**Background**

The buyer equips the inspection crews of utilities and large plants, under agreements that are renewed every year. One person carries the aircraft up to masts, roofs and pipe bridges, and flies it close to walls. The buyer needs a foldable quadcopter with a stabilised camera head and removable propeller guards. The maker moulds plastics and casts light alloys. It has no metal injection moulding, and its plastic moulds fill no wide section thinner than 0.8 mm.

**Goals**

- 50,000 aircraft a year.
- Hover for 0.63 h in still air without guards, on about 120 W.
- Carry 135 g of accessories, guards included, and still lift 1.5 times the full weight while level.
- Aim the camera from straight down to 30° above the horizon, and 20° to each side. Keep it steady while the aircraft pitches or banks by up to 30°.
- With guards on, keep the propellers off a wall on which the aircraft leans at up to 20°.
- Sense obstacles ahead, behind, above and below.
- Change battery, propellers and guards by hand, without tools.

**Constraints**

- At most 1.2 kg at take-off, fully loaded.
- Folded, with propellers and guards off, it fits a case pocket of 250 × 115 × 110 mm.
- With guards on, it passes through a 700 mm opening.
- The battery suits the buyer's chargers for 15.4 V nominal.
- The buyer supplies two camera modules: a wide one of 34 g and a tele one of 8 g.
- Accessories sit on the crown, on a standing USB-C socket and two M3 threads 34 mm apart.
- A USB-C plug with a 12.35 × 6.5 mm overmould and a microSD card must be reachable from outside.
- Use is in dry weather.

The designer's answer:

## Loads that follow from the brief

I allow 926 g for the bare aircraft. With 135 g of accessories it takes off at 1.06 kg and weighs 10.4 N. Leaning on a wall at 20° it pushes with 10.4 × tan 20° = 3.8 N, and friction can add about half of that up or down at the guard's rim. A clumsy landing puts the whole 10.4 N on one front leg. Each rotor gives 6 N at full thrust.

## Propellers as large as the spacing allows

Hover power falls as propellers grow. I choose 239 mm. At 200 mm the same lift would take about 122 × 239/200 = 146 W, and a 77 Wh pack would last 0.53 h, which is too short. Front and rear rotors stand 250 mm apart at their seats. They lean slightly, and the tips pass each other by about 9 mm, so there is no room for more.

The camera pulls the centre of mass some 25 mm ahead of the rotors' middle, and the front pair carries about 60% of the weight. Fully loaded, a front rotor lifts 3.1 N. Its ideal power is 3.1^1.5 / √(2 × 1.2 × 0.045) ≈ 17 W, or about 30 W at the shaft at 55% efficiency. At some 5,300 rpm that is 0.054 N m. With a stator 8 mm high, the outrunner gives 0.05 N m lasting and 0.12 N m peak, which is enough at the rear. At the front a long, fully loaded hover asks 8% more than it can give for long, and a burnt-out motor drops the aircraft. So the front stators are 10 mm high, for 0.05 × 10/8 = 0.0625 N m. They lift the front propellers by 2 mm, and the 10 g that they add cost about 2 W in a hover.

Blades are moulded in PA6-GF30. Their outer trailing edge is 0.35 mm thick, thinner than our moulds fill over a width, so the taper to it is only 0.9 mm long. The hub goes down on a spring and turns 62° under a catch. Pegs and wards keep a propeller of the wrong hand out.

## Four arms in a narrow pocket

From hinge to rotor the arms are about 137 and 129 mm long, and the body is about 197 mm, so front and rear arms overlap when folded. If all four swung about upright hinges at one level, they would lie side by side. A second arm tip of 25.8 mm on each flank would take the width from about 101 to 153 mm, against 115 mm allowed.

So only the front arms swing back, by 112° about a leaning upright axis. The rear arms turn over by 172° about an outward axis and lie upside down below them. Folded, the front motor seats are about 74 mm up and the rear ones about 31 mm. The rear arms fold first.

## Hinges that hold, and give way

A screw clamp at each arm would need tools or care. Instead, each hinge is a cartridge: a pivot with a face cam, a sliding cam on six splines, and a spring. The spring is pressed by 1.8 mm at 43 N/mm, which gives about 78 N. On a ramp of 3.72 mm per radian that holds the arm on its stop with 0.29 N m.

At the rear, thrust also presses the arm into its stop: 6 N × 120 mm = 0.72 N m. With the spring's share, about 1.0 N m comes on a zinc dog at a mean radius of 5.9 mm. That is 170 N on 8.4 mm², or 20 MPa.

At the front, thrust mostly bends the hinge. The pin is held in lugs above and below the arm. But the axis leans, so in a fully loaded hover thrust also turns the arm toward folding, with 3.1 N × 16 mm = 0.05 N m, and the rotor's drag adds as much. That leaves 0.19 N m, and over 124 mm a push from ahead folds the arm at 1.5 N, friction aside. An easy second ramp brings back an arm that has been knocked by up to 28°. The catches that a wall asks of the front hinges will end that there.

Pivots and cams need hard, helical faces. They are investment-cast in 42CrMo4 and hardened.

## Guards as open arcs

Full rings would reach 137 mm from each rotor. Front and rear rings lie at nearly the same height, and would overlap by 24 mm at 250 mm spacing. I use outboard arcs of 154° and 129° on three struts each, with 11.5 mm between blade tip and rim. They make the aircraft 592 mm wide.

In the wall case, a single strut of 4.8 × 3.7 mm would carry 3.8 N × 29.5 mm plus 1.9 N × 119 mm, about 340 N mm. That is some 40 MPa, and moist PA6-GF30 bears about 110 MPa. A collar grips the arm's tip, and a latch closes over the arm.

## A camera ahead of its pan axis

The camera must see past the nose, so it hangs 30 mm ahead of the pan axis. About 83 g there asks 0.083 × 9.81 × 0.030 × sin 30° = 0.012 N m of the pan motor in a 30° bank. The 18 mm motors used for roll and tilt give 0.005 N m lasting, so pan has a 28 mm motor with 0.015 N m. Roll and tilt are nearly balanced and keep the small ones.

Hollow shafts with a 3.2 mm bore let the leads through. Four silicone dampers carry the whole head on a 1 mm plate. The links are die-cast in A380 for stiffness.

## Battery, body and cooling

Four 3.85 V, 5 Ah pouch cells give 15.4 V and 77 Wh. The pack slides in from the tail and is held by a latch on each of its sides, and a 40 A fuse guards the 30 A peak. It fills the middle of a PA6-GF30 frame with 1.1 mm walls, which carries every hinge. The covers are 1.2 mm PC-ABS.

The driver board lies above the battery, and the core board below it, on a finned die-cast heat sink with a flat blower. Eight fisheye cameras look out from the four corners, up and down.

## Wires through the folds

Each arm carries three 1.2 mm motor wires, a light pair and an antenna lead. At the front they run round the hinge barrel in a trough and rise into the body, where a free arch of 55 mm follows a swing of 14 mm. At the rear a flat loop of 23 mm rolls out by 19 mm. Silicone beads hold the wires in the front trough, in the rear flank and at the driver board's edge.

## Processes at 50,000 a year

Plastic pieces are injection-moulded. The frame needs three slides, one for the battery tunnel and one for each flank. Motor bases and bells are turned from 6061-T6, because bearing seats and shaft holes must run true. The damper plate is stamped.

## Assembly and service

Motors, lights and antennas go into the arms, and the lower shells are welded on. Arms and hinges go on the frame, then the end plates, the port board and the camera head. The gimbal harness is threaded through the hollow shafts into the open camera housing before the cameras go in. The other boards and the covers follow, then battery, propellers and guards. A welded arm is changed whole, with its motor.

## Check against the brief

The model below still lacks the front hinges' catches, and they hold up its release.

- **Take-off mass:** met, 1.06 kg of 1.2 kg; 1,016 g with guards alone.
- **Payload:** met. 135 g is lifted, of which the guards take about 90 g. A long hover with it asks 0.054 N m of each front motor, which gives 0.0625 N m lasting; the motors' heat in it is to be tested.
- **Lift while level:** met. The front pair limits it to 12 N / 0.6 = 20 N, or 1.9 times the weight. For 6 N a front motor gives 0.054 × 6/3.1 = 0.10 N m of its 0.12 N m peak.
- **Hover time:** to be tested. 77 Wh / 122 W = 0.63 h, but this empties the pack. I ask the buyer whether that counts; if not, or if the test falls short, the pack must grow longer for larger cells, since the present cells fill theirs.
- **Folded size:** met, about 221 × 101 × 95 mm of 250 × 115 × 110 mm.
- **700 mm opening:** met, 592 mm.
- **Camera range:** travel met, 135° down, 100° up, 45° roll and 27° pan, where a 30° pitch or bank asks 120°, 60°, 30° and 23°. A clear view is missed in two poses: with the aircraft pitched 30° down and the camera aimed 30° up, the nose stands in the wide picture, and with the camera panned 20° to a side, a front propeller does. I ask the buyer whether the picture may be cropped there, since clearing both would take the head too far forward for the pan motor. How still the picture stays is to be tested.
- **Wall at 20°:** missed from ahead and at the side. Square on, each front guard takes 1.9 N, and at an angle one takes 3.8 N, but a front arm holds only 1.5 N before friction and can fold. Sliding ahead along a wall at the side folds it too, with 1.9 × 0.261 − 3.8 × 0.052 = 0.30 N m against 0.19 N m. Each front hinge needs a hand-released catch that snaps in as the arm opens and holds over 3.8 × 0.124 + 1.9 × 0.189 + 0.10 = 0.93 N m, since a wall along which the aircraft slides can also drag the rim outward, 189 mm ahead of the hinge. The arm then no longer gives way to a knock, which its root must bear. The catch's place between barrel, wires and brow, and its release, are still to be worked out. From behind it is in doubt: with the lean, drag and push on one rim turn a rear arm down with up to (1.9 × cos 20° + 3.8 × sin 20°) × 0.257 = 0.79 N m, and at hover thrust it holds only 0.29 + 2.1 × 0.12 = 0.54 N m. Its rotor holds it better as it speeds up against the tilt, which is to be tested; if the arm still folds, the rear hinges need catches too.
- **Obstacle sensing:** fitted; coverage to be tested.
- **Changes by hand:** met, by finger latches on battery and guards, and a push and turn of the propellers.
- **Chargers:** 4 × 3.85 V = 15.4 V fits; I ask the buyer for their plug and end voltage, which the pack must suit.
- **Accessory mount:** met, a standing USB-C socket and M3 threads 34 mm apart.
- **Data port and card:** met. Their sockets lie side by side on a board behind the tail's window of 29.4 × 7.5 mm. The plug's overmould has 0.25 mm under it, 0.75 mm over it and 1 mm beside it. The card ends about 3 mm inside the tail, where a fingernail presses it to let it spring out. Both are to be tested with plug and card.
- **Dry weather:** met; the rotor motors are open and have no seals.
- **Volume:** the processes suit it; cycle times are to be tested.

Other weak spots: on the cam's crest the hinge spring works at about 1,200 MPa with its curvature counted, nearly all that the wire bears. The front arm's stop is a land of only about 4 mm². The spring's life and the land's pressure must be worked out before release, and wire or land enlarged if they fall short. The strength of the arm roots in a hard landing or a knock from ahead and the cooling at full load are to be tested.

design.py (build123d, millimetres) builds the pieces and their assembly, and ends with product, the parts list, where each made piece names the folder of its shop programs. Its other words: bodies: what moves as one, the first standing still; joins: how the copies of a body hold; joints: a tree, each at 0 in the pose drawn; after: joints that move first; holds_by: the pair that keeps a setting, or hand, or load; loose: taken away before the rest moves; stops: copies that meet at the end of a range; followers: pushed along until they touch; springs: their two ends; cables: drawn only; order: each copy with the way it comes from, and how far; show: about six seconds of the product at work; comes_out: pulls right out; limbs: a latch, tab or flap that bends as part of its piece; yearly: how many are made in a year; spec: the ratings, loads, sizes and flows of such a product; aside: pushed off its place meanwhile; drives: what moves each axis; tools: tool points with their payload; balances: it walks, flies, swims or balances. Part 1 of 4:

FILE: design.py
"""Folding inspection quadcopter with a three-axis camera gimbal and propeller guards. The nose points to -y."""

import math
from functools import cache

from build123d import *


# Axes of the left side; the right side is its mirror image
FRONT_SEAT, FRONT_CANT = Vector(158, -124.5, 45), Vector(0.06, 0.02, 1)
REAR_SEAT, REAR_CANT = Vector(128, 124, 38), Vector(0.055, -0.055, 1)
FRONT_ROOT, FRONT_LEAN, FRONT_FOLD = Vector(33.5, -72.5, 67.5), Vector(0.07, -0.11, 1), 112  # lean and range
REAR_FLANGE, REAR_SWEEP, REAR_FOLD = Vector(28.2, 36, 47), 22.5, 172  # sweep and range
PAN_Y, TILT_Y, TILT_Z = -97, -127, 51  # low enough for the yoke to pass under the brow at full roll and pan
PAN_RANGE, ROLL_RANGE, TILT_RANGE = (-27, 27), (-45, 45), (-135, 100)

# Body: levels, and stations along it
WALL, COVER_WALL, PLATE_WALL, DRAFT = 1.1, 1.2, 1.4, 0.6
BLEND, ROOT, SHUT_OFF = 0.6, 0.5, 5  # radius where two walls meet, and at the root of a rib or boss; the lean of steel that shuts on steel
FOOT_Z, BELLY_Z, KEEL_Z, CHIN_Z, LEDGE_Z, DECK_Z, SEAM_Z = 24.3, 26.8, 36, 37.2, 62, 79.6, 84
NOSE_Y, BROW_Y, CHIN_Y, BULKHEAD_Y, NAPE_Y, STERN_Y, TAIL_Y = -142, -128, -92, -81, 37, 41.5, 52.5
BAY_HALF, DECK_HALF = 25.3, 19.5
TRUNK = [(25.7, BULKHEAD_Y, 2), (25.7, -56, 60), (26.8, -30, 60), (26.8, 20, 60), (25.4, STERN_Y, 20), (23.3, TAIL_Y, 1)]
# y, half width at the seam, underside of the brow, and half width of that underside
BROW = [(BROW_Y, 35, 81, 31.5), (-114, 36.4, 79.5, 32), (-100, 38, 76.2, 33.5), (-84, 40.6, 74.4, 37.5), (-66, 40.7, 74.4, 37.5),
        (-44, 34.5, 74.6, 28), (-18, 29.6, 75.5, 23.5), (15, 28.9, 76, 23), (NAPE_Y, 27.6, 76, 22.5)]
# y, top of the cover's upright side, edge of its crown (half width, height), and the ridge
CROWN = [(BROW_Y, 92.5, 30, 96, 96.6), (-108, 93, 31, 97.6, 98.8), (-70, 90.5, 30, 98.6, 100.6), (-35, 87.5, 22, 98.2, 100.2),
         (5, 87.2, 20, 96, 97.8), (NAPE_Y, 88, 21, 93.2, 94.2)]
JOWL = [(-104, 29.5, 77), (-97, 32.5, 72), (-90, 36, 65), (-84, 38.4, 59.6), (-78, 39.4, 58.2), (-70, 39.4, 58.2), (-62, 35.5, 58.8)]  # y, half width, underside
PARTITION, PARTITION_Y, PARTITION_STEP = 0.9, (-70, 35.4), (28.2, 64)  # the walls between the battery and the cables: thickness at the top, ends, and a step under the latch
PACK_STOP = (17.5, 53.5, 62)  # ribs on the bulkhead that stop the battery before its connector bottoms
RIBS_Y, RIB, ARM_REST = (-47, -15, 17), 1.7, (28.6, -36, 67.2)  # ribs and their foot, and the pad that a folded front arm meets
FLOOR_BLOCK = (4.4, 6)  # length and height of the blocks in the side channels that take screws from below
BROW_GATE, BELLY_GATE = (40.75, -71), (26.8, -15)  # flats on which the gates are cut off
SHOULDER_FACE, CREASE_Z = 3.2, 55.5  # along the rear hinge, from its flange; the crease across a shoulder's back
FRONT_EYE, FRONT_GAZE, REAR_EYE, REAR_GAZE = Vector(29.2, -137, 90.3), Vector(0.62, -0.78, 0), Vector(27.2, 47.5, 86.8), Vector(0.66, 0.75, 0)
UP_EYE, DOWN_EYE, RANGER_Y, BELLY_LAMP, BEACON_Y = (13, 17), (12, 27), 27, (5.5, 37), 28
EYE_PILOT, EYE_FLAT, EYE_HOLE = 4.85, 4.25, 8.2  # a camera's conical pilot, the flat that clocks it, and the hole behind its seat
PORT_WINDOW = (81.7, 89.2)  # sill and head of the data port's window
PORT_Y, INSERT_X = -22, 17  # accessory port
VENTS, VENT_PITCH, BODY_FOOT, PANELS = 11, 3.0, (17, 35), [(-28, 18), (-54, -34)]

TOP_SCREWS, SIDE_SCREWS = [(31.5, -120), (30.3, -46)], [(27.2, 8, 78.2), (26.4, 31, 79)]
BOTTOM_SCREWS, CORE_SCREWS = [(22.8, -76), (23.4, 27)], [(22.9, -34), (22.9, 11)]
NOSE_SCREW, TAIL_SCREW, EAR = (18.5, -125.9, 91.2), (17.4, 34, 87), 1.2  # under the plates' ears
DRIVER_SCREWS, SATELLITE_SCREWS, PORT_SCREWS = [(17.4, -35), (17.4, 17)], [(17.4, -66), (17.4, -44)], [(11, 26.5)]
SINK_SCREWS, BLOWER_SCREW = [(11.5, -54), (11.5, 6)], (16.8, -46)
PILOT, CLEAR, PILOT_2, CLEAR_2 = 1.4, 1.9, 1.6, 2.3  # for self-tapping screws of 1.7 and 2

# Boards: half width, front, back, underside, thickness
DRIVER_BOARD, SATELLITE_BOARD = (22.3, -38.5, 20.5, 82.6, 1.2), (21, -69.5, -40.5, 89.5, 1.0)
PORT_BOARD, CORE_BOARD = (14.6, 23, 49, 82.6, 1.0), (25.1, -71.5, 21.5, 34.6, 1.0)
DECK_BOARDS, FLOOR_WAYS = [(PORT_BOARD, PORT_SCREWS), (DRIVER_BOARD, DRIVER_SCREWS), (SATELLITE_BOARD, SATELLITE_SCREWS)], (-64, -22, 0)
SINK_HALF, SINK_Z, SINK_BASE, FIN_TIP, FINS, FIN_PITCH, CHIP_Y, BLOWER_Y, GRILLE_R = 15.2, 31.8, 1.1, 28.6, 10, 3.0, -18, -55.5, 10.5
CORE_PLUG_X, FRONT_AERIAL, REAR_AERIAL, COMPASS = 18.6, (18, 17.5), (12, 17.5), (17, -59)  # the core board's sockets lie clear of the heat sink
FOAM_STRIP, RADIO_Y = (36, 10, 1), 3
MOTOR_WIRE, BUNDLE, ANCHOR, ANCHOR_Y = 1.2, 2.6, (22.6, 86), (-33, 16.5)  # an arm's wires, and where they are bonded to the driver board
MOTOR_PADS, PAD_PITCH, PADS_APART = 20.35, 4.6, 22.6

# Battery
PACK_HALF, PACK_Z, PACK_HIGH, PACK_PLAY = 21.5, 58, 40.6, 0.3
PACK_FRONT, PACK_SEAM, PACK_BACK = -72, 35, 53.5
CELL, CELL_Y, CELL_TAB = (8.8, 104, 34.6), -17, 13  # the case leaves them 9% to swell at their front end, and 14% at the rear
CELL_PAD, SIDE_PAD, SIDE_PAD_Y, CELL_RIB_X, CELL_PLATE = (34, 20), (36, 20, 3), 12, 9, (1.2, 6.2)  # the plate behind the cells: wall, and depth of its ribs
LATCH_Z, LATCH_TRAVEL, LATCH_SEAT, LATCH_FACE, LATCH_Y = 70.2, 1.8, 13, 27, 46
LAMP_Z, LAMP_X, LAMP_PITCH, LAMP_WINDOW, BUTTON_X = 60, -1, 5.6, (2.2, 3.8), -11
SWITCH_HIGH, SWITCH_TRAVEL, BUTTON_GAP = 2.5, 0.25, 0.2
GAUGE_BOARD, GAUGE_SCREW = (18.5, 43, 64, 47, 1.6), (15.3, 51)  # half width, bottom, top, back face, thickness
GAUGE_TAB, GAUGE_POST, PLUG_Z, PLUG_SCREW_X = (11, 72.4), (6.5, 70.5), 47, 12.5
GAUGE_LEADS, GAUGE_LEAD_D = [(10.1, 45.7), (16.1, 45.7)], 1.7  # plated holes of the heavy leads
SOCKET_SCREW_X, SOCKET_BOSS, SOCKET_EAR, PACK_LEAD_IN = 17.6, 2.5, 1, 0.7
DIRECTOR = (0.4, 0.35)  # base and height of the energy director on the case's rim, which melts into the cap in the weld

# Hinge cartridge, along its axis from the flange
FLANGE, FLANGE_SCREW, HUB_TOP, CAM_TIP, CAM_TOP, CAM_BACK = 1.6, 7.2, 2, 2.7, 3.7, 6.3
END_ROOM, CAM_GAP = 0.35, 0.6  # from the pivot's hub to the sleeve's mouth, and from its top to the splines
CAM_CREST, CAM_KNEE, CAM_STEEP, CAM_EASY = 7, 19.5, 0.065, 0.03  # degrees from a notch's middle to the ends of its steep ramp; rise a degree of that ramp, and of the easy one beyond
FRONT_PRELOAD, REAR_PRELOAD = 8, 4  # at a stop a tooth stands so many degrees short of its notch's floor
SLEEVE_D, SLEEVE_BORE, SLEEVE_FLATS, SLEEVE_END, SLEEVE_FLOOR = 9, 7.6, 7.8, 17.7, 0.8
SPLINES, SPLINE_WIDE, SPLINE_ROOT, SPLINE_END, KEY_Z = 6, 1.9, 6.5, 8.8, 9.6  # the splines on which the cam slides, and where the flats for the arm begin
PIN_D, PIN_SEAT, PIN_END, SHIM, SHIM_SUNK, CORED_HOLE = 3, 0.3, 22.6, 0.5, 0.3, 2.5
HINGE_SPRING = (6, 1.2, 4.4, 12.4)  # outside, wire, coils, free length; it holds an arm on its stop with 0.29 N m
DOG, DOG_R, DOG_Z = 36, 7.2, (3.5, 6.8)  # the rear stop: half its angle, its reach and its ends
WIRE_GAP, WIRE_R, LUG_ROUND = 5.4, 6.45, 2  # the wires' way between the rounded backs of its two lugs, where nothing closes
WIRE_RING, RING_END = (5.45, 7.7), 17.6  # the ring in a rear arm's elbow, in which the wires' loop rolls
TROUGH, TROUGH_ARC, RISER = (5.5, 6.9, 7.9), (32, 102), (8.2, 132)  # round a front arm's barrel: radii and ends of the wires' trough, and where they rise from it
TROUGH_DIP, DIP_RAMP = 1.3, (1.8, 5)  # how far the trough's floor dips at the well, and the ends of its ramp along the arm
KEY_RIB, CROSS_SCREW, CROSS_SEAT = (5.2, 6.3), 12.2, 7.4  # a rear sleeve's rib: width and reach
ROOT_DEPTH, ROOT_HIGH, ELBOW_DEPTH = 14.5, 11, 11.5

# Arms, from the motor seat with x outboard: x, half width, top, seam, underside
ARM_WALL, ARM_TAPER, SEAT, TIP_R, TIP_SEAM = 1.2, 9, 1.6, 12.9, -6
WRIST = [(-40, 5.5, 3.8, -2, -7.8), (-21, 5.5, 0.7, -4.8, -10.8), (-13, 7, -0.3, TIP_SEAM, -12), (-6, 9, -0.5, TIP_SEAM, -12.4), (0, 8.2, -0.8, TIP_SEAM, -10.6)]
NECK, LEG_RAKE = 14, 20
WELD_WALL, WELD_LIP, WELD_HIGH, FLASH_GAP = 0.85, 1.8, 1.1, 0.3  # the shells' shear joint: its face and the lip's back from outside, the lip's height, and the flash trap over it
WELD_STOCK = 0.1  # lip and step are each moulded so much fuller, and melt into each other; they are drawn as welded
KEEL_LONG, FRONT_KEELS, REAR_KEELS = 24, [(-2, 0)], [(-7, -3.1), (3.1, 7)]  # ribs that run on from an arm's root into its lower shell, each from y to y
LEG = [(-10.5, -6, 9.8, 5.6), (-14.5, -6.8, 7.8, 4.8), (-45.4, -16.6, -8.3, 3.1)]  # z, inboard edge, outboard edge, half width
FOOT = [(-7.2, 1.5, 12.2, 4.9), (-20.4, 5, 11.7, 4.2)]
LEG_LAMP_Z, FOOT_LAMP_Z, LENS = -18.5, -13.6, (8.4, 3.6)
DRAIN, DRAIN_D = (3.5, -8.8), 2.6  # a hole on each side, over a front leg

# Rotor motor and propeller, up from the seat
MOTOR_D, MOTOR_BASE, MOTOR_TUBE, MOTOR_PCD, BELL_TOP = 25.2, 2.6, 13.4, 16, 17
STATOR_Z, STATOR_HIGH, STATOR_D, STATOR_BORE = 4.9, 8, 20, 9.6
STATOR_TOOTH, AIR_GAP, MAGNET_THICK = 2, 0.25, 1.1
FRONT_RISE = 2  # a front stator is so much taller, and lifts its bell and propeller
SHAFT_D, BEARING_D, BEARING_W, BEARING_GRIP, BOND_PLAY = 3, 8, 3, 0.01, 0.02
CATCH_SCREW, LUG_Z, HUB_Z, BLADE_Z, BLADE_ROOT, BLADE_HINGE = 4.4, 18.6, 20.6, 22.8, 2.0, 10
PROP_D, PROP_PITCH = 239, 135
# radius, chord, sweep back, thickness, rise, share of the pitch, trailing edge
BLADE = [(11, 7, 0, 1.9, 0, 0, 1.1), (17, 7.6, 0, 1.9, 0, 0.02, 1.1), (25, 13, 0.3, 1.9, 0.1, 0.5, 0.9), (36, 22.5, 1, 1.7, 0.4, 0.88, 0.7), (48, 26, 1.4, 1.5, 0.8, 1, 0.5),
         (64, 25, 1.4, 1.3, 1.5, 1, 0.4), (82, 21, 1.4, 1.2, 2.3, 1, 0.35), (100, 16, 2, 1.1, 3.2, 1, 0.35), (112, 11.5, 3.6, 1.1, 3.9, 1, 0.35), (PROP_D / 2 - 0.3, 5, 6.5, 1.1, 4.3, 1, 0.35)]
AEROFOIL = [(-0.9, 0.65, 0.87), (-0.3, 0.93, 0), (0.3, 1, 0), (0.87, 0.75, 0.95), (0.98, 0.4, 0.6)]  # place along the chord, share of the thickness, and least thickness
BLADE_TAIL = 0.9  # the taper to the trailing edge is short, so that the melt fills it

# Guards, about the rotor with 0 degrees outboard along the arm: ends of the arc, struts, height of the arc
FRONT_GUARD, REAR_GUARD = ((-75, 79), (-65, -4, 56), 21), ((-82, 47), (-73, -11, 38), 26)
GUARD_R, GUARD_WIDE, GUARD_HIGH, STRUT, STRUT_Z, STRUT_BEND, POST_LEAN = 134, 6, 3.8, (3.7, 4.8), -8.5, 8, 4
SADDLE_X, LATCH_BAR, LATCH_PIN_HOLE = (-40, -21), (9.8, 0), 2  # the hole is that of an ISO 8745 grooved pin, which holds by its ridges
LATCH_STRAP, LATCH_LEG, LATCH_LEDGE, LATCH_BARB = 2.6, 1.3, (8.4, -6), 1  # the strap over the arm, its springy leg, and the ledge that its barb hooks under
COLLAR_LIPS = [(38, 62), (96, 124)]  # arcs on each side in which the collar reaches under the arm's tip

# Gimbal
CAMERA_HALF, CAMERA_HIGH, CAMERA_FRONT, CAMERA_RIM, CAMERA_BACK = 19, 41, 16, 12.5, -21.5
WIDE_LENS, TELE_LENS = -3.8, 13.3  # these balance the camera on its axes
GIMBAL_D, GIMBAL_HIGH, GIMBAL_PLATE, GIMBAL_TUBE, BASE_PCD, CUP_PCD = 18, 8.3, 2, 6.7, 13, 10
CAMERA_LEAD, MOTOR_LEAD, SENSOR_LEAD = 1.2, 0.8, 0.5  # 2.4 across where five of them pass the pan shaft
PAN_D, PAN_STOP_R = 28, 16.6  # the camera hangs ahead of the pan axis, which asks 0.014 N m of this motor at 35 degrees of bank
LINK, YOKE_Y, PLATE_Z, STOP_R = 2, -96, 88, 11.6
DAMPERS, DAMPER_HIGH = [(28, -107), (16.2, -76.6)], 6.6
SIDES = (1, -1)


def tan(degrees):
    return math.tan(math.radians(degrees))


def polar(radius, degrees):
    return radius * math.cos(math.radians(degrees)), radius * math.sin(math.radians(degrees))


def pairs(points):
    """Each place on the left, and its twin on the right."""
    return [(s * x, y) for x, y in points for s in SIDES]


def both(half):
    """A symmetric outline from the corners of its left half."""
    return [*half, *((-x, *rest) for x, *rest in reversed(half) if x)]


def box(x0, x1, y0, y1, r=0):
    return [(x0, y0, r), (x1, y0, r), (x1, y1, r), (x0, y1, r)]


def outline(corners, plane=Plane.XY, inset=0.0):
    """A closed line through corners (x, y, radius), set in by inset."""
    points = [Vector(c[0], c[1]) for c in corners]
    hand = math.copysign(1, sum(a.cross(b).Z for a, b in zip(points, points[1:] + points[:1])))
    marks = []
    for k, (p, corner) in enumerate(zip(points, corners)):
        a, b = (p - points[k - 1]).normalized(), (points[(k + 1) % len(points)] - p).normalized()
        bend, left = math.atan2(a.cross(b).Z, a.dot(b)), Vector(-a.Y - b.Y, a.X + b.X).normalized()
        p, way = p + left * (hand * inset / math.cos(bend / 2)), math.copysign(1, bend)
        if len(corner) > 2 and corner[2]:
            r = max(corner[2] - inset * hand * way, 0.25)
            reach = r * math.tan(abs(bend) / 2)
            marks.append((p - a * reach, p + left * (way * r * (1 / math.cos(bend / 2) - 1)), p + b * reach))
        else:
            marks.append((p,))
    marks, edges = [[plane.from_local_coords(p) for p in m] for m in marks], []
    for here, there in zip(marks, marks[1:] + marks[:1]):
        edges += [Edge.make_three_point_arc(*here)] if len(here) > 1 else []
        edges.append(Edge.make_line(here[-1], there[0]))
    return Wire(edges)


def ring(d, plane):
    return Wire.make_circle(d / 2, plane)


def level(z, x=0, y=0):
    return Plane((x, y, z))


def across(y):
    """The plane of a section at y, drawn in x and z."""
    return Plane.XZ.offset(-y)


def ruled(*sections):
    return Solid.make_loft(list(sections), ruled=True)


def prism(corners, z0, z1, draft=DRAFT, plane=Plane.XY, inset=0.0):
    """An outline carried from z0 to z1 along the plane's normal, narrowing by the draft."""
    return ruled(outline(corners, plane.offset(z0), inset), outline(corners, plane.offset(z1), inset + abs(z1 - z0) * tan(draft)))


def post(d, z0, z1, draft=0.0, x=0, y=0, plane=Plane.XY):
    """A round boss or hole, d across at z0, narrowing toward z1 by the draft."""
    start = Plane(plane.from_local_coords((x, y, z0)), x_dir=plane.x_dir, z_dir=plane.z_dir * (z1 - z0))
    high = abs(z1 - z0)
    return Solid.make_cone(d / 2, d / 2 - high * tan(draft), high, start) if draft else Solid.make_cylinder(d / 2, high, start)


def spun(corners, plane=Plane.XY, start=0, angle=360):
    """A section (radius, height) turned about the plane's normal."""
    section = Face(outline(corners, Plane.XZ.rotated((0, 0, start))))
    return plane.location * Solid.revolve(section, angle, Axis.Z)


def slab(x0, x1, y0, y1, z0, z1, plane=Plane.XY):
    return plane.location * Solid.make_box(x1 - x0, y1 - y0, z1 - z0, Plane((x0, y0, z0)))


def between(rows, at):
    """The row at a station, on curves that pass through the given rows without overshoot."""
    rates = [[(v - u) / (b[0] - a[0]) for u, v in zip(a, b)] for a, b in zip(rows, rows[1:])]
    slopes = [rates[0], *([2 * p * q / (p + q) if p * q > 0 else 0 for p, q in zip(a, b)] for a, b in zip(rates, rates[1:])), rates[-1]]
    k = min(max(sum(row[0] <= at for row in rows) - 1, 0), len(rows) - 2)
    h = rows[k + 1][0] - rows[k][0]
    t = (at - rows[k][0]) / h
    return [(1 + 2 * t) * (1 - t) ** 2 * a + t * (1 - t) ** 2 * h * p + t * t * (3 - 2 * t) * b + t * t * (t - 1) * h * q
            for a, b, p, q in zip(rows[k], rows[k + 1], slopes[k], slopes[k + 1])]


def flowing(section, start, end, count):
    """A smooth solid through evenly spaced sections."""
    return Solid.make_loft([section(start + (end - start) * k / (count - 1)) for k in range(count)])


def flip(thing, s):
    """A point, direction or plane of the left side, for side s."""
    if isinstance(thing, Plane):
        return Plane(flip(thing.origin, s), x_dir=flip(thing.x_dir, s), z_dir=flip(thing.z_dir, s))
    return Vector(s * thing.X, thing.Y, thing.Z)


def twin(solid):
    return [solid, solid.mirror(Plane.YZ)]


def aimed(origin, z_dir, toward):
    z = Vector(z_dir).normalized()
    return Plane(origin, x_dir=Vector(toward) - z * Vector(toward).dot(z), z_dir=z)


def seen_from(base, plane):
    """A plane in the coordinates of another."""
    return Plane(base.location.inverse() * plane.location)


def cut(*solids):
    add(list(solids), mode=Mode.SUBTRACT)


def blended(solid, *bodies, where=lambda p: True, radius=BLEND, mode=Mode.ADD):
    """A solid with bodies added or cut away, and a radius on those of the new edges whose middles lie where asked."""
    whole = solid + list(bodies) if mode == Mode.ADD else solid - list(bodies)
    return whole.fillet(radius, [e for e in new_edges(solid, *bodies, combined=whole) if where(e @ 0.5)])


def eased(solid, where, radius=BLEND):
    """A room with a radius on the edges whose middles lie where asked."""
    return solid.fillet(radius, [e for e in solid.edges() if where(e @ 0.5)])


def boss(d, z0, z1, draft, x, y):
    """A round boss that rises from a face at z0, with a radius at its root."""
    foot = d / 2 + ROOT + 0.1
    return spun([(0, z0 - 0.5), (foot, z0 - 0.5), (foot, z0), (d / 2, z0, ROOT), (d / 2 - (z1 - z0) * tan(draft), z1), (0, z1)], level(0, x, y))


def mirrored(piece):
    with BuildPart() as part:
        add(piece.mirror(Plane.XZ))
    return part.part


# Frames of the left arms and of the gimbal's motors. A hinge's z runs from its flange into the arm.
REAR_AXIS = Vector(*polar(1, -REAR_SWEEP), -Vector(*polar(1, -REAR_SWEEP)).dot(REAR_CANT)).normalized()
REAR_ROOT = REAR_FLANGE + REAR_AXIS * ELBOW_DEPTH
FRONT_FLANGE = FRONT_ROOT + FRONT_LEAN.normalized() * ROOT_DEPTH
FRONT_ARM, REAR_ARM = aimed(FRONT_SEAT, FRONT_CANT, FRONT_SEAT - FRONT_ROOT), aimed(REAR_SEAT, REAR_CANT, REAR_SEAT - REAR_ROOT)
FRONT_HINGE, REAR_HINGE = aimed(FRONT_FLANGE, -FRONT_LEAN, (1, 0, 0)), aimed(REAR_FLANGE, REAR_AXIS, (-1, 0, 0))
FRONT_PAD, REAR_PAD = Plane(FRONT_FLANGE, x_dir=(0, 1, 0), z_dir=(0, 0, -1)), aimed(REAR_FLANGE, (1, 0, 0), REAR_HINGE.y_dir)  # the flanges, x through their screws
PAN = Plane((0, PAN_Y, PLATE_Z), x_dir=(0, 1, 0), z_dir=(0, 0, -1))
ROLL = Plane((0, YOKE_Y + GIMBAL_HIGH, TILT_Z), x_dir=(0, 0, -1), z_dir=(0, -1, 0))
TILT = Plane((CAMERA_HALF + GIMBAL_HIGH, TILT_Y, TILT_Z), x_dir=(0, 1, 0), z_dir=(-1, 0, 0))
CAMERA = Plane((0, TILT_Y, TILT_Z), x_dir=(1, 0, 0), z_dir=(0, -1, 0))


# ---- Body

def trunk(z0, z1, inset=0.0):
    """The tub round the battery, widening upward."""
    return ruled(*(outline(both(TRUNK), level(z), inset - (z - KEEL_Z) * tan(DRAFT)) for z in (z0, z1)))


TUNNEL = box(-PACK_HALF - PACK_PLAY, PACK_HALF + PACK_PLAY, PACK_Z - PACK_HIGH / 2 - PACK_PLAY, PACK_Z + PACK_HIGH / 2 + PACK_PLAY, 2.6)


def tunnel(y0, y1, inset=0.0, rounder=0.0):
    """The battery's room, narrowing toward the nose; inset gives the battery itself."""
    return ruled(*(outline([(x, z, r + rounder) for x, z, r in TUNNEL], across(y), inset + (TAIL_Y - y) * tan(0.55)) for y in (y0, y1)))


@cache
def brow(inset=0.0):
    """The frame's upper edge, which spreads over the front pivots and runs out to the nose."""
    def section(y):
        _, half, under, flat = between(BROW, y)
        top, bend = SEAM_Z + 3 * inset, under + (SEAM_Z - under) * 0.55
        return outline(both([(0, under - 0.6), (flat, under, 1.8), (half - 0.5, bend, 1.8), (half + 0.1 * inset, top)]), across(y), inset)
    return flowing(section, BROW_Y + inset, NAPE_Y - inset, 16)


@cache
def jowl(inset=0.0):
    """The fairing under the brow that carries a front arm."""
    def section(y):
        _, half, under = between(JOWL, y)
        under += 0.7 * inset
        return outline([(23.5 - inset, under - 0.4), (half - 1.4, under, 2.2), (half - 0.3, 80.6 + 2 * inset), (23.5 - inset, 80.6 + 2 * inset)], across(y), inset)
    if inset:
        return flowing(section, -98, BULKHEAD_Y - 2, 6) & prism(box(0, 50, -96.5, BULKHEAD_Y - 3), 55, 90, -DRAFT)
    return flowing(section, JOWL[0][0], JOWL[-1][0], 12)


def bay(out=0.0):
    """The gimbal's room between the cheeks, open above and ahead."""
    room = prism(box(-BAY_HALF - out, BAY_HALF + out, BROW_Y - 12, BULKHEAD_Y + 0.2 + out, 2.5 + out), CHIN_Z, 95, DRAFT if out else -DRAFT, inset=-1.05 * bool(out))
    return room if out else eased(room, lambda p: p.Z < CHIN_Z + 0.1)


def front_stop():
    """The plane in which the open left front arm's lower flank bears on the frame, facing the arm."""
    (x0, half, _, z0, _), (x1, _, _, z1, _) = beam_rows(True)[:2]
    return Plane(FRONT_ARM.location * aimed((x0, -half, z0), Vector(x1 - x0, 0, z1 - z0).cross(Vector(0, tan(ARM_TAPER), -1)), (1, 0, 0)).location)


def arm_slot():
    """The room in which the left front arm swings, from its stop round to the body's side."""
    plane, flank = aimed(FRONT_FLANGE, FRONT_LEAN, FRONT_ARM.x_dir), TRUNK[0][0]
    cheek = prism([(-30, -19.3), (30, 4), (30, -30), (-30, -30)], -30, 10, 0, plane) & slab(-50, 50, -50, 50, -50, 0, front_stop())  # clears the barrel, and ends in the stop's flat land
    room = prism([(-10, -12.3), (30, -12.3), (30, 40), (-30, 40)], -PIN_END + 2.1, 2, 0, plane) - cheek
    room &= prism([(20, 50), (50, 50), (50, 75), (20, 74.2)], 40, 100, 0, Plane.XZ) & prism(box(flank, 60, BROW_Y, 0), KEEL_Z, SEAM_Z)
    return eased(room, lambda p: p.X < flank + 1 and p.Y < -45 or p.X < 49 and p.Y < -78, ROOT)


def flange_screws(pad, way):
    """Where a hinge's two screws stand on its flange, heads on the barrel's side (1) or behind (-1)."""
    return [Plane(pad.from_local_coords((s * FLANGE_SCREW, 0, min(way, 0) * FLANGE)), z_dir=pad.z_dir * way) for s in SIDES]


def shoulder():
    """The bulge that carries the left rear arm."""
    face = aimed(REAR_FLANGE + REAR_AXIS * SHOULDER_FACE, REAR_AXIS, (0, 1, 0))
    return ruled(outline([(20, KEEL_Z - 3, 7), (TAIL_Y - 0.3, KEEL_Z - 3, 3), (TAIL_Y - 0.3, CREASE_Z), (TAIL_Y - 2.6, LEDGE_Z - 0.3, 2.5), (20, LEDGE_Z - 2, 9)], Plane.YZ.offset(22.5)),
                 outline([(-10, -12.4, 7), (10.4, -12.4, 6), (10.4, 7.6), (7.4, 11.6, 3), (-10, 11.6, 9)], face))


def shoulder_hollow():
    return prism([(23.4, 45.3, 0.5), (29.2, 45.3, 0.5), (23.4, 49.8, 0.5)], KEEL_Z - 1, LEDGE_Z - 5.5, 1)


UPPER_LUG = FRONT_FLANGE.X - 0.25, FRONT_FLANGE.Y + 0.4


def front_bores():
    """The left front hinge's way down through the upper lug, and the holes of its screws."""
    return [post(10.4, FRONT_FLANGE.Z + 1, 72, 1, *UPPER_LUG), *(post(PILOT_2, 0, -7.4, plane=p) for p in flange_screws(FRONT_PAD, -1))]


def riser_slot():
    """The arc behind the left front hinge, through the brow's floor and the flank, in which the arm's wires swing."""
    arc = spun([(6, 82), (10.6, 82), (10.4, 63.5), (6.2, 63.5)], level(0, *UPPER_LUG), 100, 135) + prism(box(23, 26.8, BULKHEAD_Y + 1.9, -66.4), 63.5, 82, -DRAFT)
    behind_stop = prism([(BULKHEAD_Y + 1.7, 60), (BULKHEAD_Y + 0.6, 72), (BULKHEAD_Y + 0.4, 90), (0, 90), (0, 60)], 0, 50, 0, Plane.YZ)
    return arc & behind_stop & (trunk(KEEL_Z, SEAM_Z, -BLEND - 0.1) + brow(-0.02))


def partition():
    """Shuts the left side channel, in which the cables lie, off from the battery."""
    (front, back), (step, low) = PARTITION_Y, PARTITION_STEP
    foot = lambda y: (PACK_HALF + PACK_PLAY + PARTITION + (DECK_Z - KEEL_Z - TAIL_Y + y) * tan(0.55), y)
    return prism([(17, front), foot(front), foot(back), (17, back)], KEEL_Z + 0.5, SEAM_Z, 0.55) - prism(box(0, 50, step, 50), low, 90, -DRAFT)


def channel_profile():
    """A side channel seen from the flank: from the bulkhead along the floor, over screw blocks and ribs, and up the stern's wall."""
    floor, top, r, (long, high) = KEEL_Z + WALL, DECK_Z + 1, BLEND + 0.1, FLOOR_BLOCK
    lean = lambda z: (z - floor) * tan(DRAFT)

    def hump(y, half, z, edge):
        return [(y - half, floor, r), (y - half + lean(z), z, edge), (y + half - lean(z), z, edge), (y + half, floor, r)]

    first, *others = sorted(y for _, y in BOTTOM_SCREWS + CORE_SCREWS)
    (y, z), (_, low) = ((p.origin.Y, p.origin.Z + 2.2) for p in sorted(flange_screws(REAR_PAD, 1), key=lambda p: -p.origin.Z))
    humps = [hump(v, long / 2, KEEL_Z + high, ROOT) for v in others] + [hump(v, RIB / 2, top + 1, 0) for v in RIBS_Y]
    front, back = bay(WALL).bounding_box().max.Y + (CHIN_Z - floor) * tan(DRAFT), STERN_Y - 1.7
    start = [(front - lean(top + 2), top + 2), (front - lean(KEEL_Z + high), KEEL_Z + high, r), *hump(first, long / 2, KEEL_Z + high, ROOT)[2:]]
    hinge = [*hump(y, 2, z, ROOT)[:3], (y + 2 - lean(low), low, r), (back + lean(low), low, r), (back + lean(top + 2), top + 2)]
    return [*start, *(corner for h in sorted(humps) for corner in h), *hinge]


def side_channel():
    """The left channel's four pockets, rounded in every corner."""
    flank = [(TRUNK[0][0], CHIN_Y), *TRUNK[1:3], (TRUNK[3][0], RIBS_Y[-1]), (TRUNK[4][0], STERN_Y), (DECK_HALF - 0.6, STERN_Y), (DECK_HALF - 0.6, CHIN_Y)]
    slot = prism(flank, KEEL_Z, DECK_Z + 1, -DRAFT, inset=WALL) - partition()
    profile = prism(channel_profile(), 15, 35, 0, Plane.YZ)
    pockets = slot & profile
    corners = [e for e in new_edges(slot, profile, combined=pockets) if e.bounding_box().min.X > DECK_HALF + 1 and (e @ 0.5).Z < DECK_Z]
    return pockets.fillet(ROOT, corners).solids()


def floor_windows():
    stations = (BULKHEAD_Y + 8, *RIBS_Y, STERN_Y - 4)
    return [prism(box(-14, 14, a + 2.5, b - 2.5, 3), KEEL_Z - 1, KEEL_Z + 6) for a, b in zip(stations, stations[1:])]


WIRE_WINDOW = box(39.2, 43.4, 45, 51.2, 1.2)


def flank_pins():
    """Holes in the left flank: a window for the rear arm's wires, the rear hinge's screws, and three screws of the top cover."""
    y = TOP_SCREWS[1][1]
    niche = prism(box(y - 1.9, y + 1.9, 70, 78.6), 28.4, 40, -DRAFT, Plane.YZ)
    sides = [post(d, seat - deep, 31, 0, y, z, Plane.YZ) for seat, y, z in SIDE_SCREWS for d, deep in ((CLEAR, 3.2), (3.6, 0))]
    return [prism(WIRE_WINDOW, 28, 20, 1, Plane.YZ), niche, *(post(PILOT_2, 0, -7, plane=p) for p in flange_screws(REAR_PAD, 1)), *sides]


def bulkhead_holes():
    """For the battery plug's left screw."""
    return [post(CLEAR, -BULKHEAD_Y - 3, -BULKHEAD_Y + 2, 0, PLUG_SCREW_X, PLUG_Z, Plane.XZ)]


def gate_flats(gate, z0, z1):
    return twin(slab(gate[0] - 0.8, gate[0], gate[1] - 4.2, gate[1] + 4.2, z0, z1))


def nose_tab():
    x, y, z = NOSE_SCREW
    return prism([(x - 2, y - 2, 1.9), (27, y - 2), (27, y + 2), (x - 2, y + 2, 1.9)], z - 3.8, z)


def stern_steps():
    """Room for the battery's latches, and for the tail plate."""
    return [prism(box(-90, 90, y, 90), z, 110, -DRAFT) for y, z in ((STERN_Y, LEDGE_Z), (NAPE_Y, DECK_Z))]


def floor_ways():
    """Cable ways from the left side channel down into the belly."""
    return [prism(box(22.1 + (y - FLOOR_WAYS[0]) * tan(0.55), 24.5 + (y > -40), y - 4, y + 4, 0.8), KEEL_Z - 1, KEEL_Z + 3, 0) for y in FLOOR_WAYS]


def screw_wells():
    """The left holes that are cored from below."""
    lug = FRONT_HINGE.from_local_coords((0, 0, PIN_END - 1))
    return [*(post(PILOT, KEEL_Z - 1, KEEL_Z + 5.2, 0, x, y) for x, y in BOTTOM_SCREWS + CORE_SCREWS), post(3.8, 76, SEAM_Z - 1.6, 1, *TOP_SCREWS[0]), post(3.3, 56, 62.2, 0, lug.X, lug.Y)]


def brow_bosses():
    """The left brow's blocks for two screws of the top cover, and the post of a damper."""
    (x, y), (x2, y2) = TOP_SCREWS
    rear = eased(prism(box(26.3, x2 + 9, y2 - 3.1, y2 + 3.1, 0.8), 72, SEAM_Z - 3), lambda p: p.Z > DECK_Z)
    return prism(box(x - 7, x + 6, y - 3, y + 3), 78, 90), rear, post(6.2, 74, 90, 1, *DAMPERS[0])


def frame_rooms():
    """The hollows over the deck, and in the left brow and jowl."""
    deck = blended(trunk(DECK_Z, 88, WALL), bay(WALL), where=lambda p: p.Z < DECK_Z + 0.1, mode=Mode.SUBTRACT) & prism(box(-60, 60, -140, STERN_Y - 1.7), KEEL_Z, 90, -DRAFT)
    cheek = blended(brow(WALL), bay(WALL), where=lambda p: p.Z < SEAM_Z and p.Y > BROW_Y + WALL + 0.1, mode=Mode.SUBTRACT) & slab(23.5, 50, -140, 50, 60, 90)
    cheek = blended(cheek, *brow_bosses(), where=lambda p: p.Z < SEAM_Z + 2, radius=ROOT, mode=Mode.SUBTRACT)
    return [deck, cheek, eased(jowl(WALL) - bay(WALL), lambda p: p.Z < 81), slab(-25, 25, NAPE_Y - 3, 45, DECK_Z, 90)]


def hull():
    """The left half of the frame's outside, with a radius where shoulder, brow, jowl and arm rest meet the tub."""
    left = slab(0, 50, -150, 60, KEEL_Z, 90)
    half = blended(trunk(KEEL_Z, SEAM_Z - 1.5), shoulder() & left, where=lambda p: p.Z > KEEL_Z + 0.1 and p.Y < TAIL_Y - 2)
    half = blended(half, brow(), where=lambda p: p.Y < NAPE_Y - 0.1)
    half = blended(half, jowl() - arm_slot(), where=lambda p: p.Z < 59 and p.Y > BULKHEAD_Y + 3)
    half = blended(half, post(4.4, 26.2, ARM_REST[0], 8, *ARM_REST[1:], Plane.YZ), radius=ROOT)
    chin = prism(both([(17, CHIN_Y, 6), (24.6, BULKHEAD_Y - 4, 4), (25, BULKHEAD_Y + 3)]), KEEL_Z, CHIN_Z, 0) + slab(0, 22.8, BULKHEAD_Y - 1, BULKHEAD_Y + 1, KEEL_Z + 0.5, CHIN_Z + 1)
    return ((half & left) + (chin & left)) - stern_steps()


def battery_bay():
    """The tunnel, with two ribs on its end that stop the battery."""
    x, low, high = PACK_STOP
    stops = twin(prism(box(x - 0.75, x + 0.75, low, high, 0.4), -BULKHEAD_Y - 1.2, -PACK_FRONT, 1, Plane.XZ))
    return eased(tunnel(BULKHEAD_Y + 1.7, TAIL_Y + 2) - stops, lambda p: p.Y < BULKHEAD_Y + 1.8, 0.8)


def make_frame():
    pivot, within = FRONT_FLANGE, trunk(KEEL_Z, SEAM_Z, 0.5) + brow(WALL / 2)
    with BuildPart() as frame:
        add(hull())
        cut(*frame_rooms())
        # bosses on the deck for the boards, the tail plate and the rear damper
        add([*(boss(3.9, DECK_Z, size[3], 1, *p) for size, screws in DECK_BOARDS for p in screws), boss(3.9, DECK_Z, TAIL_SCREW[2], 1, *TAIL_SCREW[:2]), boss(6.2, DECK_Z, PLATE_Z - 3, 1, *DAMPERS[1])])
        cut(*side_channel())
        cut(bay(), riser_slot())
        # the ribs' tops, the front hinge's upper lug, and posts for the dampers, the core board and the nose plate
        ribs = [prism(box(23, 32, y - RIB / 2, y + RIB / 2), KEEL_Z + WALL, DECK_Z) & within for y in RIBS_Y]
        ears = [post(4.2, 75.2, pivot.Z + 1, 1, p.origin.X, p.origin.Y) for p in flange_screws(FRONT_PAD, -1)]
        lug = blended(post(12.6, 74.3, pivot.Z + 2, 1, *UPPER_LUG), *ears, where=lambda p: 76 < p.Z < pivot.Z, radius=ROOT) & slab(0, 50, -90, -60, 70, pivot.Z)
        posts = [post(6.2, 74, PLATE_Z - 3, 1, *DAMPERS[0]) & slab(0, 50, -120, -90, SEAM_Z, 90), prism(box(25, 28.8, BROW_Y + 0.05, BROW_Y + 4.2), 81.5, NOSE_SCREW[2] - 0.1)]
        add([*ribs, lug, *(p - bay() for p in posts), nose_tab(), gate_flats(BROW_GATE, SEAM_Z - 0.9, SEAM_Z)[0], *(post(3.8, KEEL_Z + 0.1, CORE_BOARD[3] + CORE_BOARD[4], 0, *p) for p in CORE_SCREWS)])
        add([post(d, PLATE_Z - 3, PLATE_Z - 3 + high, DRAFT, *p) for p in DAMPERS for d, high in ((3.6, DAMPER_HIGH), (DAMPER_BORE, 0.5))])
        cut(battery_bay(), *floor_windows(), *(prism(box(-13, 13, a + 2.5, b - 2.5, 3), DECK_Z + 1, DECK_Z - 6) for a, b in zip(RIBS_Y, RIBS_Y[1:])))
        # seats of the hinges
        holes = [*front_bores(), *screw_wells(), shoulder_hollow(), *flank_pins(), *bulkhead_holes()]
        pocket = [(-9.8, -2.6, 2), (-4.6, -7.7, 5), (4.6, -7.7, 5), (9.8, -2.6, 2), (9.8, 2.6, 2), (4.6, 7.6, 5), (-4.6, 7.6, 5), (-9.8, 2.6, 2)]
        holes += [eased(prism(pocket, 0, 12, -1, REAR_PAD.offset(-FLANGE)), lambda p: p.X < REAR_FLANGE.X, 0.4)]
        # screw holes
        holes += [post(PILOT, PLATE_Z + 5, PLATE_Z - 2, 0, x, y) for x, y in DAMPERS]
        holes += [post(PILOT, size[3] + 1, size[3] - 6.5, 0, x, y) for size, screws in DECK_BOARDS for x, y in screws]
        holes += [post(CLEAR, 76, 86, 0, x, y) for x, y in TOP_SCREWS]
        holes += [post(PILOT, z + 1, z - 4.6, 0, x, y) for x, y, z in (NOSE_SCREW, TAIL_SCREW)]
        # cable ways in the side channels, and air inlets in the chin
        holes += floor_ways() + [prism(box(x - 1.3, x + 1.3, CHIN_Y + 2.5, BULKHEAD_Y - 2, 1), KEEL_Z - 1, KEEL_Z + 3, 0) for x in (2.5, 7.5, 12.5)]
        cut(*holes)
        mirror(about=Plane.YZ)
    return frame.part


@cache
def crown(inset=0.0):
    """The top cover's skin, or with an inset the room under it."""
    def section(y):
        half, (_, side, edge, shoulder_z, ridge) = between(BROW, y)[1], between(CROWN, y)
        return outline(both([(half + 0.1 * inset, SEAM_Z - 3 * inset), (half - 0.5, side, 3), (edge, shoulder_z, 5), (0, ridge + 0.3, 70)]), across(y), inset)
    return flowing(section, BROW_Y - inset, NAPE_Y + inset, 16)


def crown_z(y):
    return between(CROWN, y)[4]


UP_EYE_Z, DOWN_EYE_Z, BEACON_Z, PORT_Z = crown_z(UP_EYE[1]) - 2.6, BELLY_Z + 1.0, crown_z(BEACON_Y) - 1.0, crown_z(PORT_Y) - 1.8


def eye(centre, gaze):
    return aimed(centre, gaze, (0, 0, 1))


def eye_pilot(plane=Plane.XY, play=0.0):
    """The cone with a flat that centres and clocks a vision camera; with play, its seat."""
    deep, r, flat = 0.8 + play, EYE_PILOT + play, EYE_FLAT + play
    cone = spun([(0, play), (r + play, play), (r - deep, -deep), (0, -deep)], start=180)
    return plane.location * (cone - prism([(flat + 1, 1), (7, 1), (7, -2), (flat - 2, -2)], -6, 6, 0, Plane.XZ))


EYE_SEATS = [eye(FRONT_EYE, FRONT_GAZE), eye(REAR_EYE, REAR_GAZE), Plane((*UP_EYE, UP_EYE_Z), x_dir=(1, 0, 0)), Plane((*DOWN_EYE, DOWN_EYE_Z), x_dir=(1, 0, 0), z_dir=(0, 0, -1))]


def crown_recesses():
    """Seats of the upward cameras, the beacon, the accessory port and its inserts."""
    pair = [post(11, UP_EYE_Z, 102, -1, *UP_EYE), eye_pilot(EYE_SEATS[2], 0.05), post(3.9, PORT_Z - 4.2, 102, -0.5, INSERT_X, PORT_Y)]
    return [*(r for one in pair for r in twin(one)), post(12, BEACON_Z, 102, -1, 0, BEACON_Y), prism(box(-8, 8, PORT_Y - 5, PORT_Y + 5, 2), PORT_Z, 103, -1)]


def side_pilots(end):
    return [post(PILOT, seat - 5.2, end, 0, y, z, Plane.YZ) for seat, y, z in SIDE_SCREWS]


def make_top_cover():
    with BuildPart() as cover:
        add([crown() - crown(COVER_WALL), *gate_flats(BROW_GATE, SEAM_Z, SEAM_Z + 1)])
        # bosses
        (x, y), (x2, y2) = TOP_SCREWS
        bosses = [post(3.8, SEAM_Z, 99, -DRAFT, x, y), prism(box(x + 1, x + 6, y - 0.6, y + 0.6), SEAM_Z + 0.6, 99, -DRAFT), post(3.8, SEAM_Z - 3, 99, -DRAFT, x2, y2)]
        bosses += [prism(box(seat - 4.4, seat - 1.15, v - 2, v + 2), z - 2.2, 99, -0.55) for seat, v, z in SIDE_SCREWS]
        bosses += [post(13.4, UP_EYE_Z - 1.2, 101, -1, *UP_EYE), post(6.4, PORT_Z - 5.4, 101, -1, INSERT_X, PORT_Y)]
        bosses = [b for boss in bosses for b in twin(boss)] + [post(14.4, BEACON_Z - 1.2, 101, -1, 0, BEACON_Y), prism(box(-9.2, 9.2, PORT_Y - 6.2, PORT_Y + 6.2, 3.2), PORT_Z - 1.2, 102, -1)]
        skin = slab(-50, 50, BROW_Y, NAPE_Y, SEAM_Z + 0.5, 110) - crown(COVER_WALL / 2)
        add([boss - skin for boss in bosses])
        holes = [post(PILOT, SEAM_Z - 1, SEAM_Z + 5, 0, *TOP_SCREWS[0]), post(PILOT, SEAM_Z - 4, SEAM_Z + 2, 0, *TOP_SCREWS[1]), *side_pilots(SIDE_SCREWS[0][0])]
        cut(*crown_recesses())
        cut(*(h for hole in [*holes, post(EYE_HOLE, UP_EYE_Z - 2, 102, 0, *UP_EYE)] for h in twin(hole)))
        cut(post(8.2, BEACON_Z - 2, 102, 0, 0, BEACON_Y), prism(box(-4.55, 4.55, PORT_Y - 1.7, PORT_Y + 1.7, 1.5), PORT_Z - 2, 103, 0))
    return cover.part


def belly(inset=0.0):
    """The bottom cover's skin, or the room in it."""
    rim = [(17, CHIN_Y, 6), (25.7, BULKHEAD_Y - 3, 6), (25.7, -56, 60), (26.8, -30, 60), (26.8, 20, 60), (25.4, STERN_Y, 20), (23.3, TAIL_Y, 2)]
    waist = [(x - 0.3, y + {CHIN_Y: 1, TAIL_Y: -1.6}.get(y, 0), r) for x, y, r in rim]
    sole = [(14.5, CHIN_Y + 5, 5), (20, BULKHEAD_Y, 6), (20.2, -56, 60), (21.2, -30, 60), (21.2, 18, 60), (19.8, 35, 20), (17.6, 43.5, 2)]
    return ruled(outline(both(sole), level(BELLY_Z + inset), inset * 0.45), outline(both(waist), level(32.6 + inset * 0.45), inset), outline(both(rim), level(KEEL_Z + inset * 0.2), inset))


def belly_recesses():
    """Screw wells, and seats of the downward cameras."""
    pair = [post(3.7, KEEL_Z - 1.6, BELLY_Z - 1, -1, x, y) for x, y in BOTTOM_SCREWS] + [post(10.9, DOWN_EYE_Z, BELLY_Z - 1, 0, *DOWN_EYE), eye_pilot(EYE_SEATS[3], 0.05)]
    return [r for one in pair for r in twin(one)]

def belly_vents():
    """Outlets under the battery, and inlets in the chin and under the blower's eye."""
    slots = [(k - VENTS // 2) * VENT_PITCH for k in range(VENTS)]
    outlets = [prism(box(x - 0.85, x + 0.85, 42.6, 51.4), BELLY_Z - 1, KEEL_Z - 2, 1) for x in slots]
    inlets = [prism(box(x - 0.8, x + 0.8, CHIN_Y + 2.4, CHIN_Y + 5), BELLY_Z - 1, KEEL_Z - 3, 1) for x in slots[2:-2]]
    chords = [(x, math.sqrt(GRILLE_R ** 2 - x ** 2)) for x in slots if abs(x) < GRILLE_R]
    inlets += [prism(box(x - 0.85, x + 0.85, BLOWER_Y - half, BLOWER_Y + half, 0.7), BELLY_Z - 1, BELLY_Z + 2, 1) for x, half in chords]
    return outlets + inlets


def make_bottom_cover():
    room = belly(COVER_WALL)
    room = room.fillet(1.5, [e for e in room.edges() if e.bounding_box().size.Z < 0.1 and e.center().Z < KEEL_Z])
    bosses = [post(6, BELLY_Z, KEEL_Z + 1, DRAFT, x, y) for x, y in pairs(BOTTOM_SCREWS)] + twin(post(13, BELLY_Z + 0.5, DOWN_EYE_Z + 1.1, 0, *DOWN_EYE))
    with BuildPart() as cover:
        add([belly(), *gate_flats(BELLY_GATE, KEEL_Z - 1, KEEL_Z)])
        cut(blended(room, *bosses, where=lambda p: p.Z < KEEL_Z, radius=ROOT, mode=Mode.SUBTRACT))
        x, y = BODY_FOOT
        add(twin(prism(box(x - 1.5, x + 1.5, y - 1, y + 7, 1), BELLY_Z + 0.4, FOOT_Z, 6)))
        cut(*(h for y0, y1 in PANELS for h in twin(prism(box(21.9, 30, y0, y1, 1.2), BELLY_Z, 31.6, 1) - belly(0.2))))
        cut(*belly_recesses(), *belly_vents())
        holes = [post(CLEAR, BELLY_Z, KEEL_Z + 1, 0, x, y) for x, y in BOTTOM_SCREWS] + [post(EYE_HOLE, BELLY_Z, DOWN_EYE_Z + 2, 0, *DOWN_EYE), post(5.1, BELLY_Z - 1, BELLY_Z + 2, 0, *BELLY_LAMP)]
        cut(*(h for hole in holes for h in twin(hole)), prism(box(-3.1, 3.1, RANGER_Y - 4.1, RANGER_Y + 4.1, 1), BELLY_Z - 1, BELLY_Z + 2, 0))
    return cover.part


def end_plate_form(front, inset=0.0):
    """The nose or tail plate's skin, or the room in it: a shallow cap with a camera pod at each corner."""
    if front:
        rim, tip, centre, gaze, pod = BROW_Y - 0.1, NOSE_Y, FRONT_EYE, FRONT_GAZE, 12.4
        sections = box(-33, 33, SEAM_Z + 1.6, 96.2, 4), box(-27, 27, SEAM_Z + 1.8, 95.6, 3), box(-21, 21, SEAM_Z + 2.4, 94.6, 3)
    else:
        rim, tip, centre, gaze, pod = NAPE_Y + 0.1, TAIL_Y + 0.3, REAR_EYE, REAR_GAZE, 13.4
        sections = box(-26.5, 26.5, DECK_Z + 0.2, 93.6, 4), box(-23.5, 23.5, DECK_Z + 0.4, 92.8, 3), box(-20, 20, DECK_Z + 0.7, 91.6, 3)
    way = math.copysign(1, tip - rim)
    stations = rim - way * inset, rim + (tip - rim) * 0.7, tip - way * inset
    cap = ruled(*(outline(c, across(y), inset) for c, y in zip(sections, stations)))
    if front and inset == PLATE_WALL:  # a radius over and under the front wall
        (low, high), (tip_low, tip_high) = ((c[0][1] + inset, c[2][1] - inset) for c in sections[1:])
        back = stations[2] + 6 * (stations[1] - stations[2])
        cap &= prism([(back, tip_low + 6 * (low - tip_low)), (stations[2], tip_low, inset / 2), (stations[2], tip_high, inset / 2), (back, tip_high + 6 * (high - tip_high))], -40, 40, 0, Plane.YZ)
    root = lambda inboard, y: eye(Vector(centre.X - inboard, y, centre.Z), (0, way, 0))
    if inset:
        horn = ruled(ring(pod - 2, root(pod / 2 - 4.6, rim - way * 0.5)), ring(EYE_HOLE, eye(centre + Vector(0, way * 0.3, 0), gaze)))
        if not front:  # room for the camera's barrel
            horn += prism(box(20, centre.X - 1.7, centre.Z - 3.5, centre.Z + 3.5), -rim + 0.5, -centre.Y - 0.6, DRAFT, Plane.XZ)
    else:
        horn = ruled(ring(pod + 1, root(0.9, rim)), ring(pod, eye(centre, gaze)))
    return cap.fuse(*twin(horn))


def ear_holes(front, reach=2):
    x, y, z = NOSE_SCREW if front else TAIL_SCREW
    return twin(post(CLEAR, z - 0.2, z + reach, 0, x, y))


def port_window():
    """Clears the 12.35 x 6.5 overmould of a USB-C plug, right up to the board."""
    return prism(box(-14.7, 14.7, *PORT_WINDOW, 1.5), -TAIL_Y - 2, -PORT_BOARD[2] - 0.1, 0, Plane.XZ)


def port_rail():
    """A groove for the port board's left edge, which takes the push of a plug or a card."""
    half, _, back, under, thick = PORT_BOARD
    floor, low, high, inner, wall = DECK_Z + 1.2, under - 0.1, under + thick + 0.1, half - 1.1, half + 0.16
    section = [(inner, floor), (wall + 1.1, floor), (wall + 1.1, high + 1.1), (inner, high + 1.1), (inner, high), (wall, high), (wall, low), (inner, low)]
    return prism(section, -TAIL_Y + 0.7, -back + 6, 0.55, Plane.XZ, -0.06)


def end_plate(front):
    """Two ears reach under the top cover, where they are screwed from above."""
    rim, tip, floor, (x, y, z) = (BROW_Y - 0.1, NOSE_Y, SEAM_Z + 2.85, NOSE_SCREW) if front else (NAPE_Y + 0.1, TAIL_Y + 0.3, DECK_Z + 1.4, TAIL_SCREW)
    way = math.copysign(1, tip - y)
    with BuildPart() as plate:
        add(end_plate_form(front) - end_plate_form(front, PLATE_WALL))
        ear = prism(box(x - 2.1, x + 2.1, z + 0.02, z + EAR - 0.02), -y + way * 2.3, -tip + way * 0.7, -0.55, Plane.XZ)
        section = both([(1.1, floor - 0.2), (1.1, floor + 0.15), (0.45, floor + 0.15, BLEND), (0.45, z + 0.5)])  # a web under it, with a radius at its foot
        web = prism([(x + u, *rest) for u, *rest in section], -rim - way * 0.2, -tip + way * 0.8, -0.55, Plane.XZ)
        add(twin(blended(ear, web, where=lambda p: abs(p.X - x) > 0.3, radius=0.4)))
        cut(*ear_holes(front), *twin(eye_pilot(EYE_SEATS[not front], 0.05)))
        if not front:
            add(twin(port_rail()))
            cut(port_window())
    return plate.part


def make_nose_plate():
    return end_plate(True)


def make_tail_plate():
    return end_plate(False)


def make_port_flap():
    """Covers the data port and the card slot, its rim 0.2 tight all round; z points out of the tail."""
    rim = (PORT_WINDOW[1] - PORT_WINDOW[0]) / 2 + 0.2
    with BuildPart() as flap:
        add([prism(box(-15.6, 15.6, -rim - 0.6, rim + 0.6, 2), 0, 1, 8), prism(box(-14.9, 14.9, -rim, rim, 1.7), 0, -1.8, 0), prism(box(-6, 6, -rim - 1.3, -rim + 0.3, 0.6), 0.3, 1.7, 5)])
        cut(prism(box(-13.7, 13.7, -rim + 1.2, rim - 1.2, 0.6), -2, -0.1, 0))
    return flap.part


def make_accessory_cap():
    with BuildPart() as cap:
        add([prism(box(-7.9, 7.9, -4.9, 4.9, 2), 0, 1.6, 1), prism(box(-4.35, 4.35, -1.48, 1.48, 1.4), 0, -2, 0)])
    return cap.part


def make_beacon_lens():
    with BuildPart() as lens:
        add(spun([(0, 3.2), (3.6, 3.2, 4), (5.9, 1), (5.9, 0), (4.05, 0), (4.05, -2), (3, -2), (3, 0.8, 1), (2, 2, 1), (0, 2)]))
        cut(slab(5.4, 7, -3, 3, -1, 4))  # a flat that sinks the gate
    return lens.part


def heat_sink_blank():
    """Fins down, with a tray ahead of them for the blower."""
    top = SINK_Z + SINK_BASE
    with BuildPart() as sink:
        (x, y), front = BLOWER_SCREW, BLOWER_Y - 14
        add([prism(box(-SINK_HALF, SINK_HALF, front, 9, 3), SINK_Z, top, 0), prism(box(-x - 2.3, x + 2.3, y - 2.4, y + 2.4, 2.2), SINK_Z, top, 0)])
        with Locations(*(((k - (FINS - 1) / 2) * FIN_PITCH, 0) for k in range(FINS))):
            add(prism(box(-0.65, 0.65, BLOWER_Y + 16, 2), SINK_Z, FIN_TIP, 2.6))
        add([post(4.2, top, CORE_BOARD[3], 3, x, y) for x, y in pairs(SINK_SCREWS + [BLOWER_SCREW])])
    return sink.part


def make_heat_sink():
    with BuildPart() as sink:
        add(heat_sink_blank())
        cut(*(post(1.6, SINK_Z - 1, CORE_BOARD[3] + 1, 0, x, y) for x, y in pairs(SINK_SCREWS + [BLOWER_SCREW])))
    return sink.part


def make_foam_strip():
    with BuildPart() as strip:
        with BuildSketch():
            Rectangle(*FOAM_STRIP[:2])
        extrude(amount=FOAM_STRIP[2])
    return strip.part


# ---- Hinges. Pivots and cams are of hardened steel, and are greased; they are investment-cast instead of metal-injection-moulded

def cam_tooth(angle, tip, high, knees=(None, None)):
    """A tooth that points down, or its notch, of helical ramps that bear over their whole width. From a knee on, a notch's flank is easy:
    it leads an arm back that a knock has folded by up to 28 degrees at the front, or 23 at the rear."""
    def flank(knee):
        marks = [(CAM_CREST, CAM_CREST * CAM_EASY)]
        if knee:
            marks.append((knee, marks[0][1] + (knee - CAM_CREST) * CAM_STEEP))
        a, z = marks[-1]
        run = (high - z) / (CAM_EASY if knee else CAM_STEEP)
        return marks + [(a + run * k / 3, z + (high - z) * k / 3) for k in (1, 2, 3)]
    stations = [*((-a, z) for a, z in flank(knees[0])[::-1]), (0, 0), *flank(knees[1])]
    return ruled(*(outline(box(1.2, 4.2, tip + rise, tip + high + 0.2), Plane.XZ.rotated((0, 0, angle + a))) for a, rise in stations))


def preload(front):
    return FRONT_PRELOAD if front else REAR_PRELOAD


def cam_notches(front):
    """A rear arm folds by half a turn, into the other notch of the same pair; a second pair holds a front arm shut."""
    floor = CAM_TIP - preload(front) * CAM_STEEP
    notches = [(0, (CAM_KNEE, None)), (-FRONT_FOLD - 2 * FRONT_PRELOAD, (None, CAM_KNEE))] if front else [(0, (CAM_KNEE, CAM_KNEE))]
    return [cam_tooth(a + half_turn, floor, CAM_TOP + 0.1 - floor, knees) for a, knees in notches for half_turn in (0, 180)]


def flange_plane(front):
    return seen_from(FRONT_HINGE, FRONT_PAD) if front else seen_from(REAR_HINGE, REAR_PAD)


def stop_lug(s):
    """One of the two lugs between which a rear sleeve's dog swings; the wires pass behind both."""
    face, inner, half = 90 - REAR_PRELOAD + DOG + 0.2, SLEEVE_D / 2 + 0.15, WIRE_GAP / 2
    corners = [polar(inner, face), polar(DOG_R, face), polar(DOG_R, face + 18), (-math.sqrt(DOG_R ** 2 - half ** 2), half, 0.5), (-math.sqrt(inner ** 2 - half ** 2), half, 0.3)]
    return [(x, s * y, *r) for x, y, *r in corners]
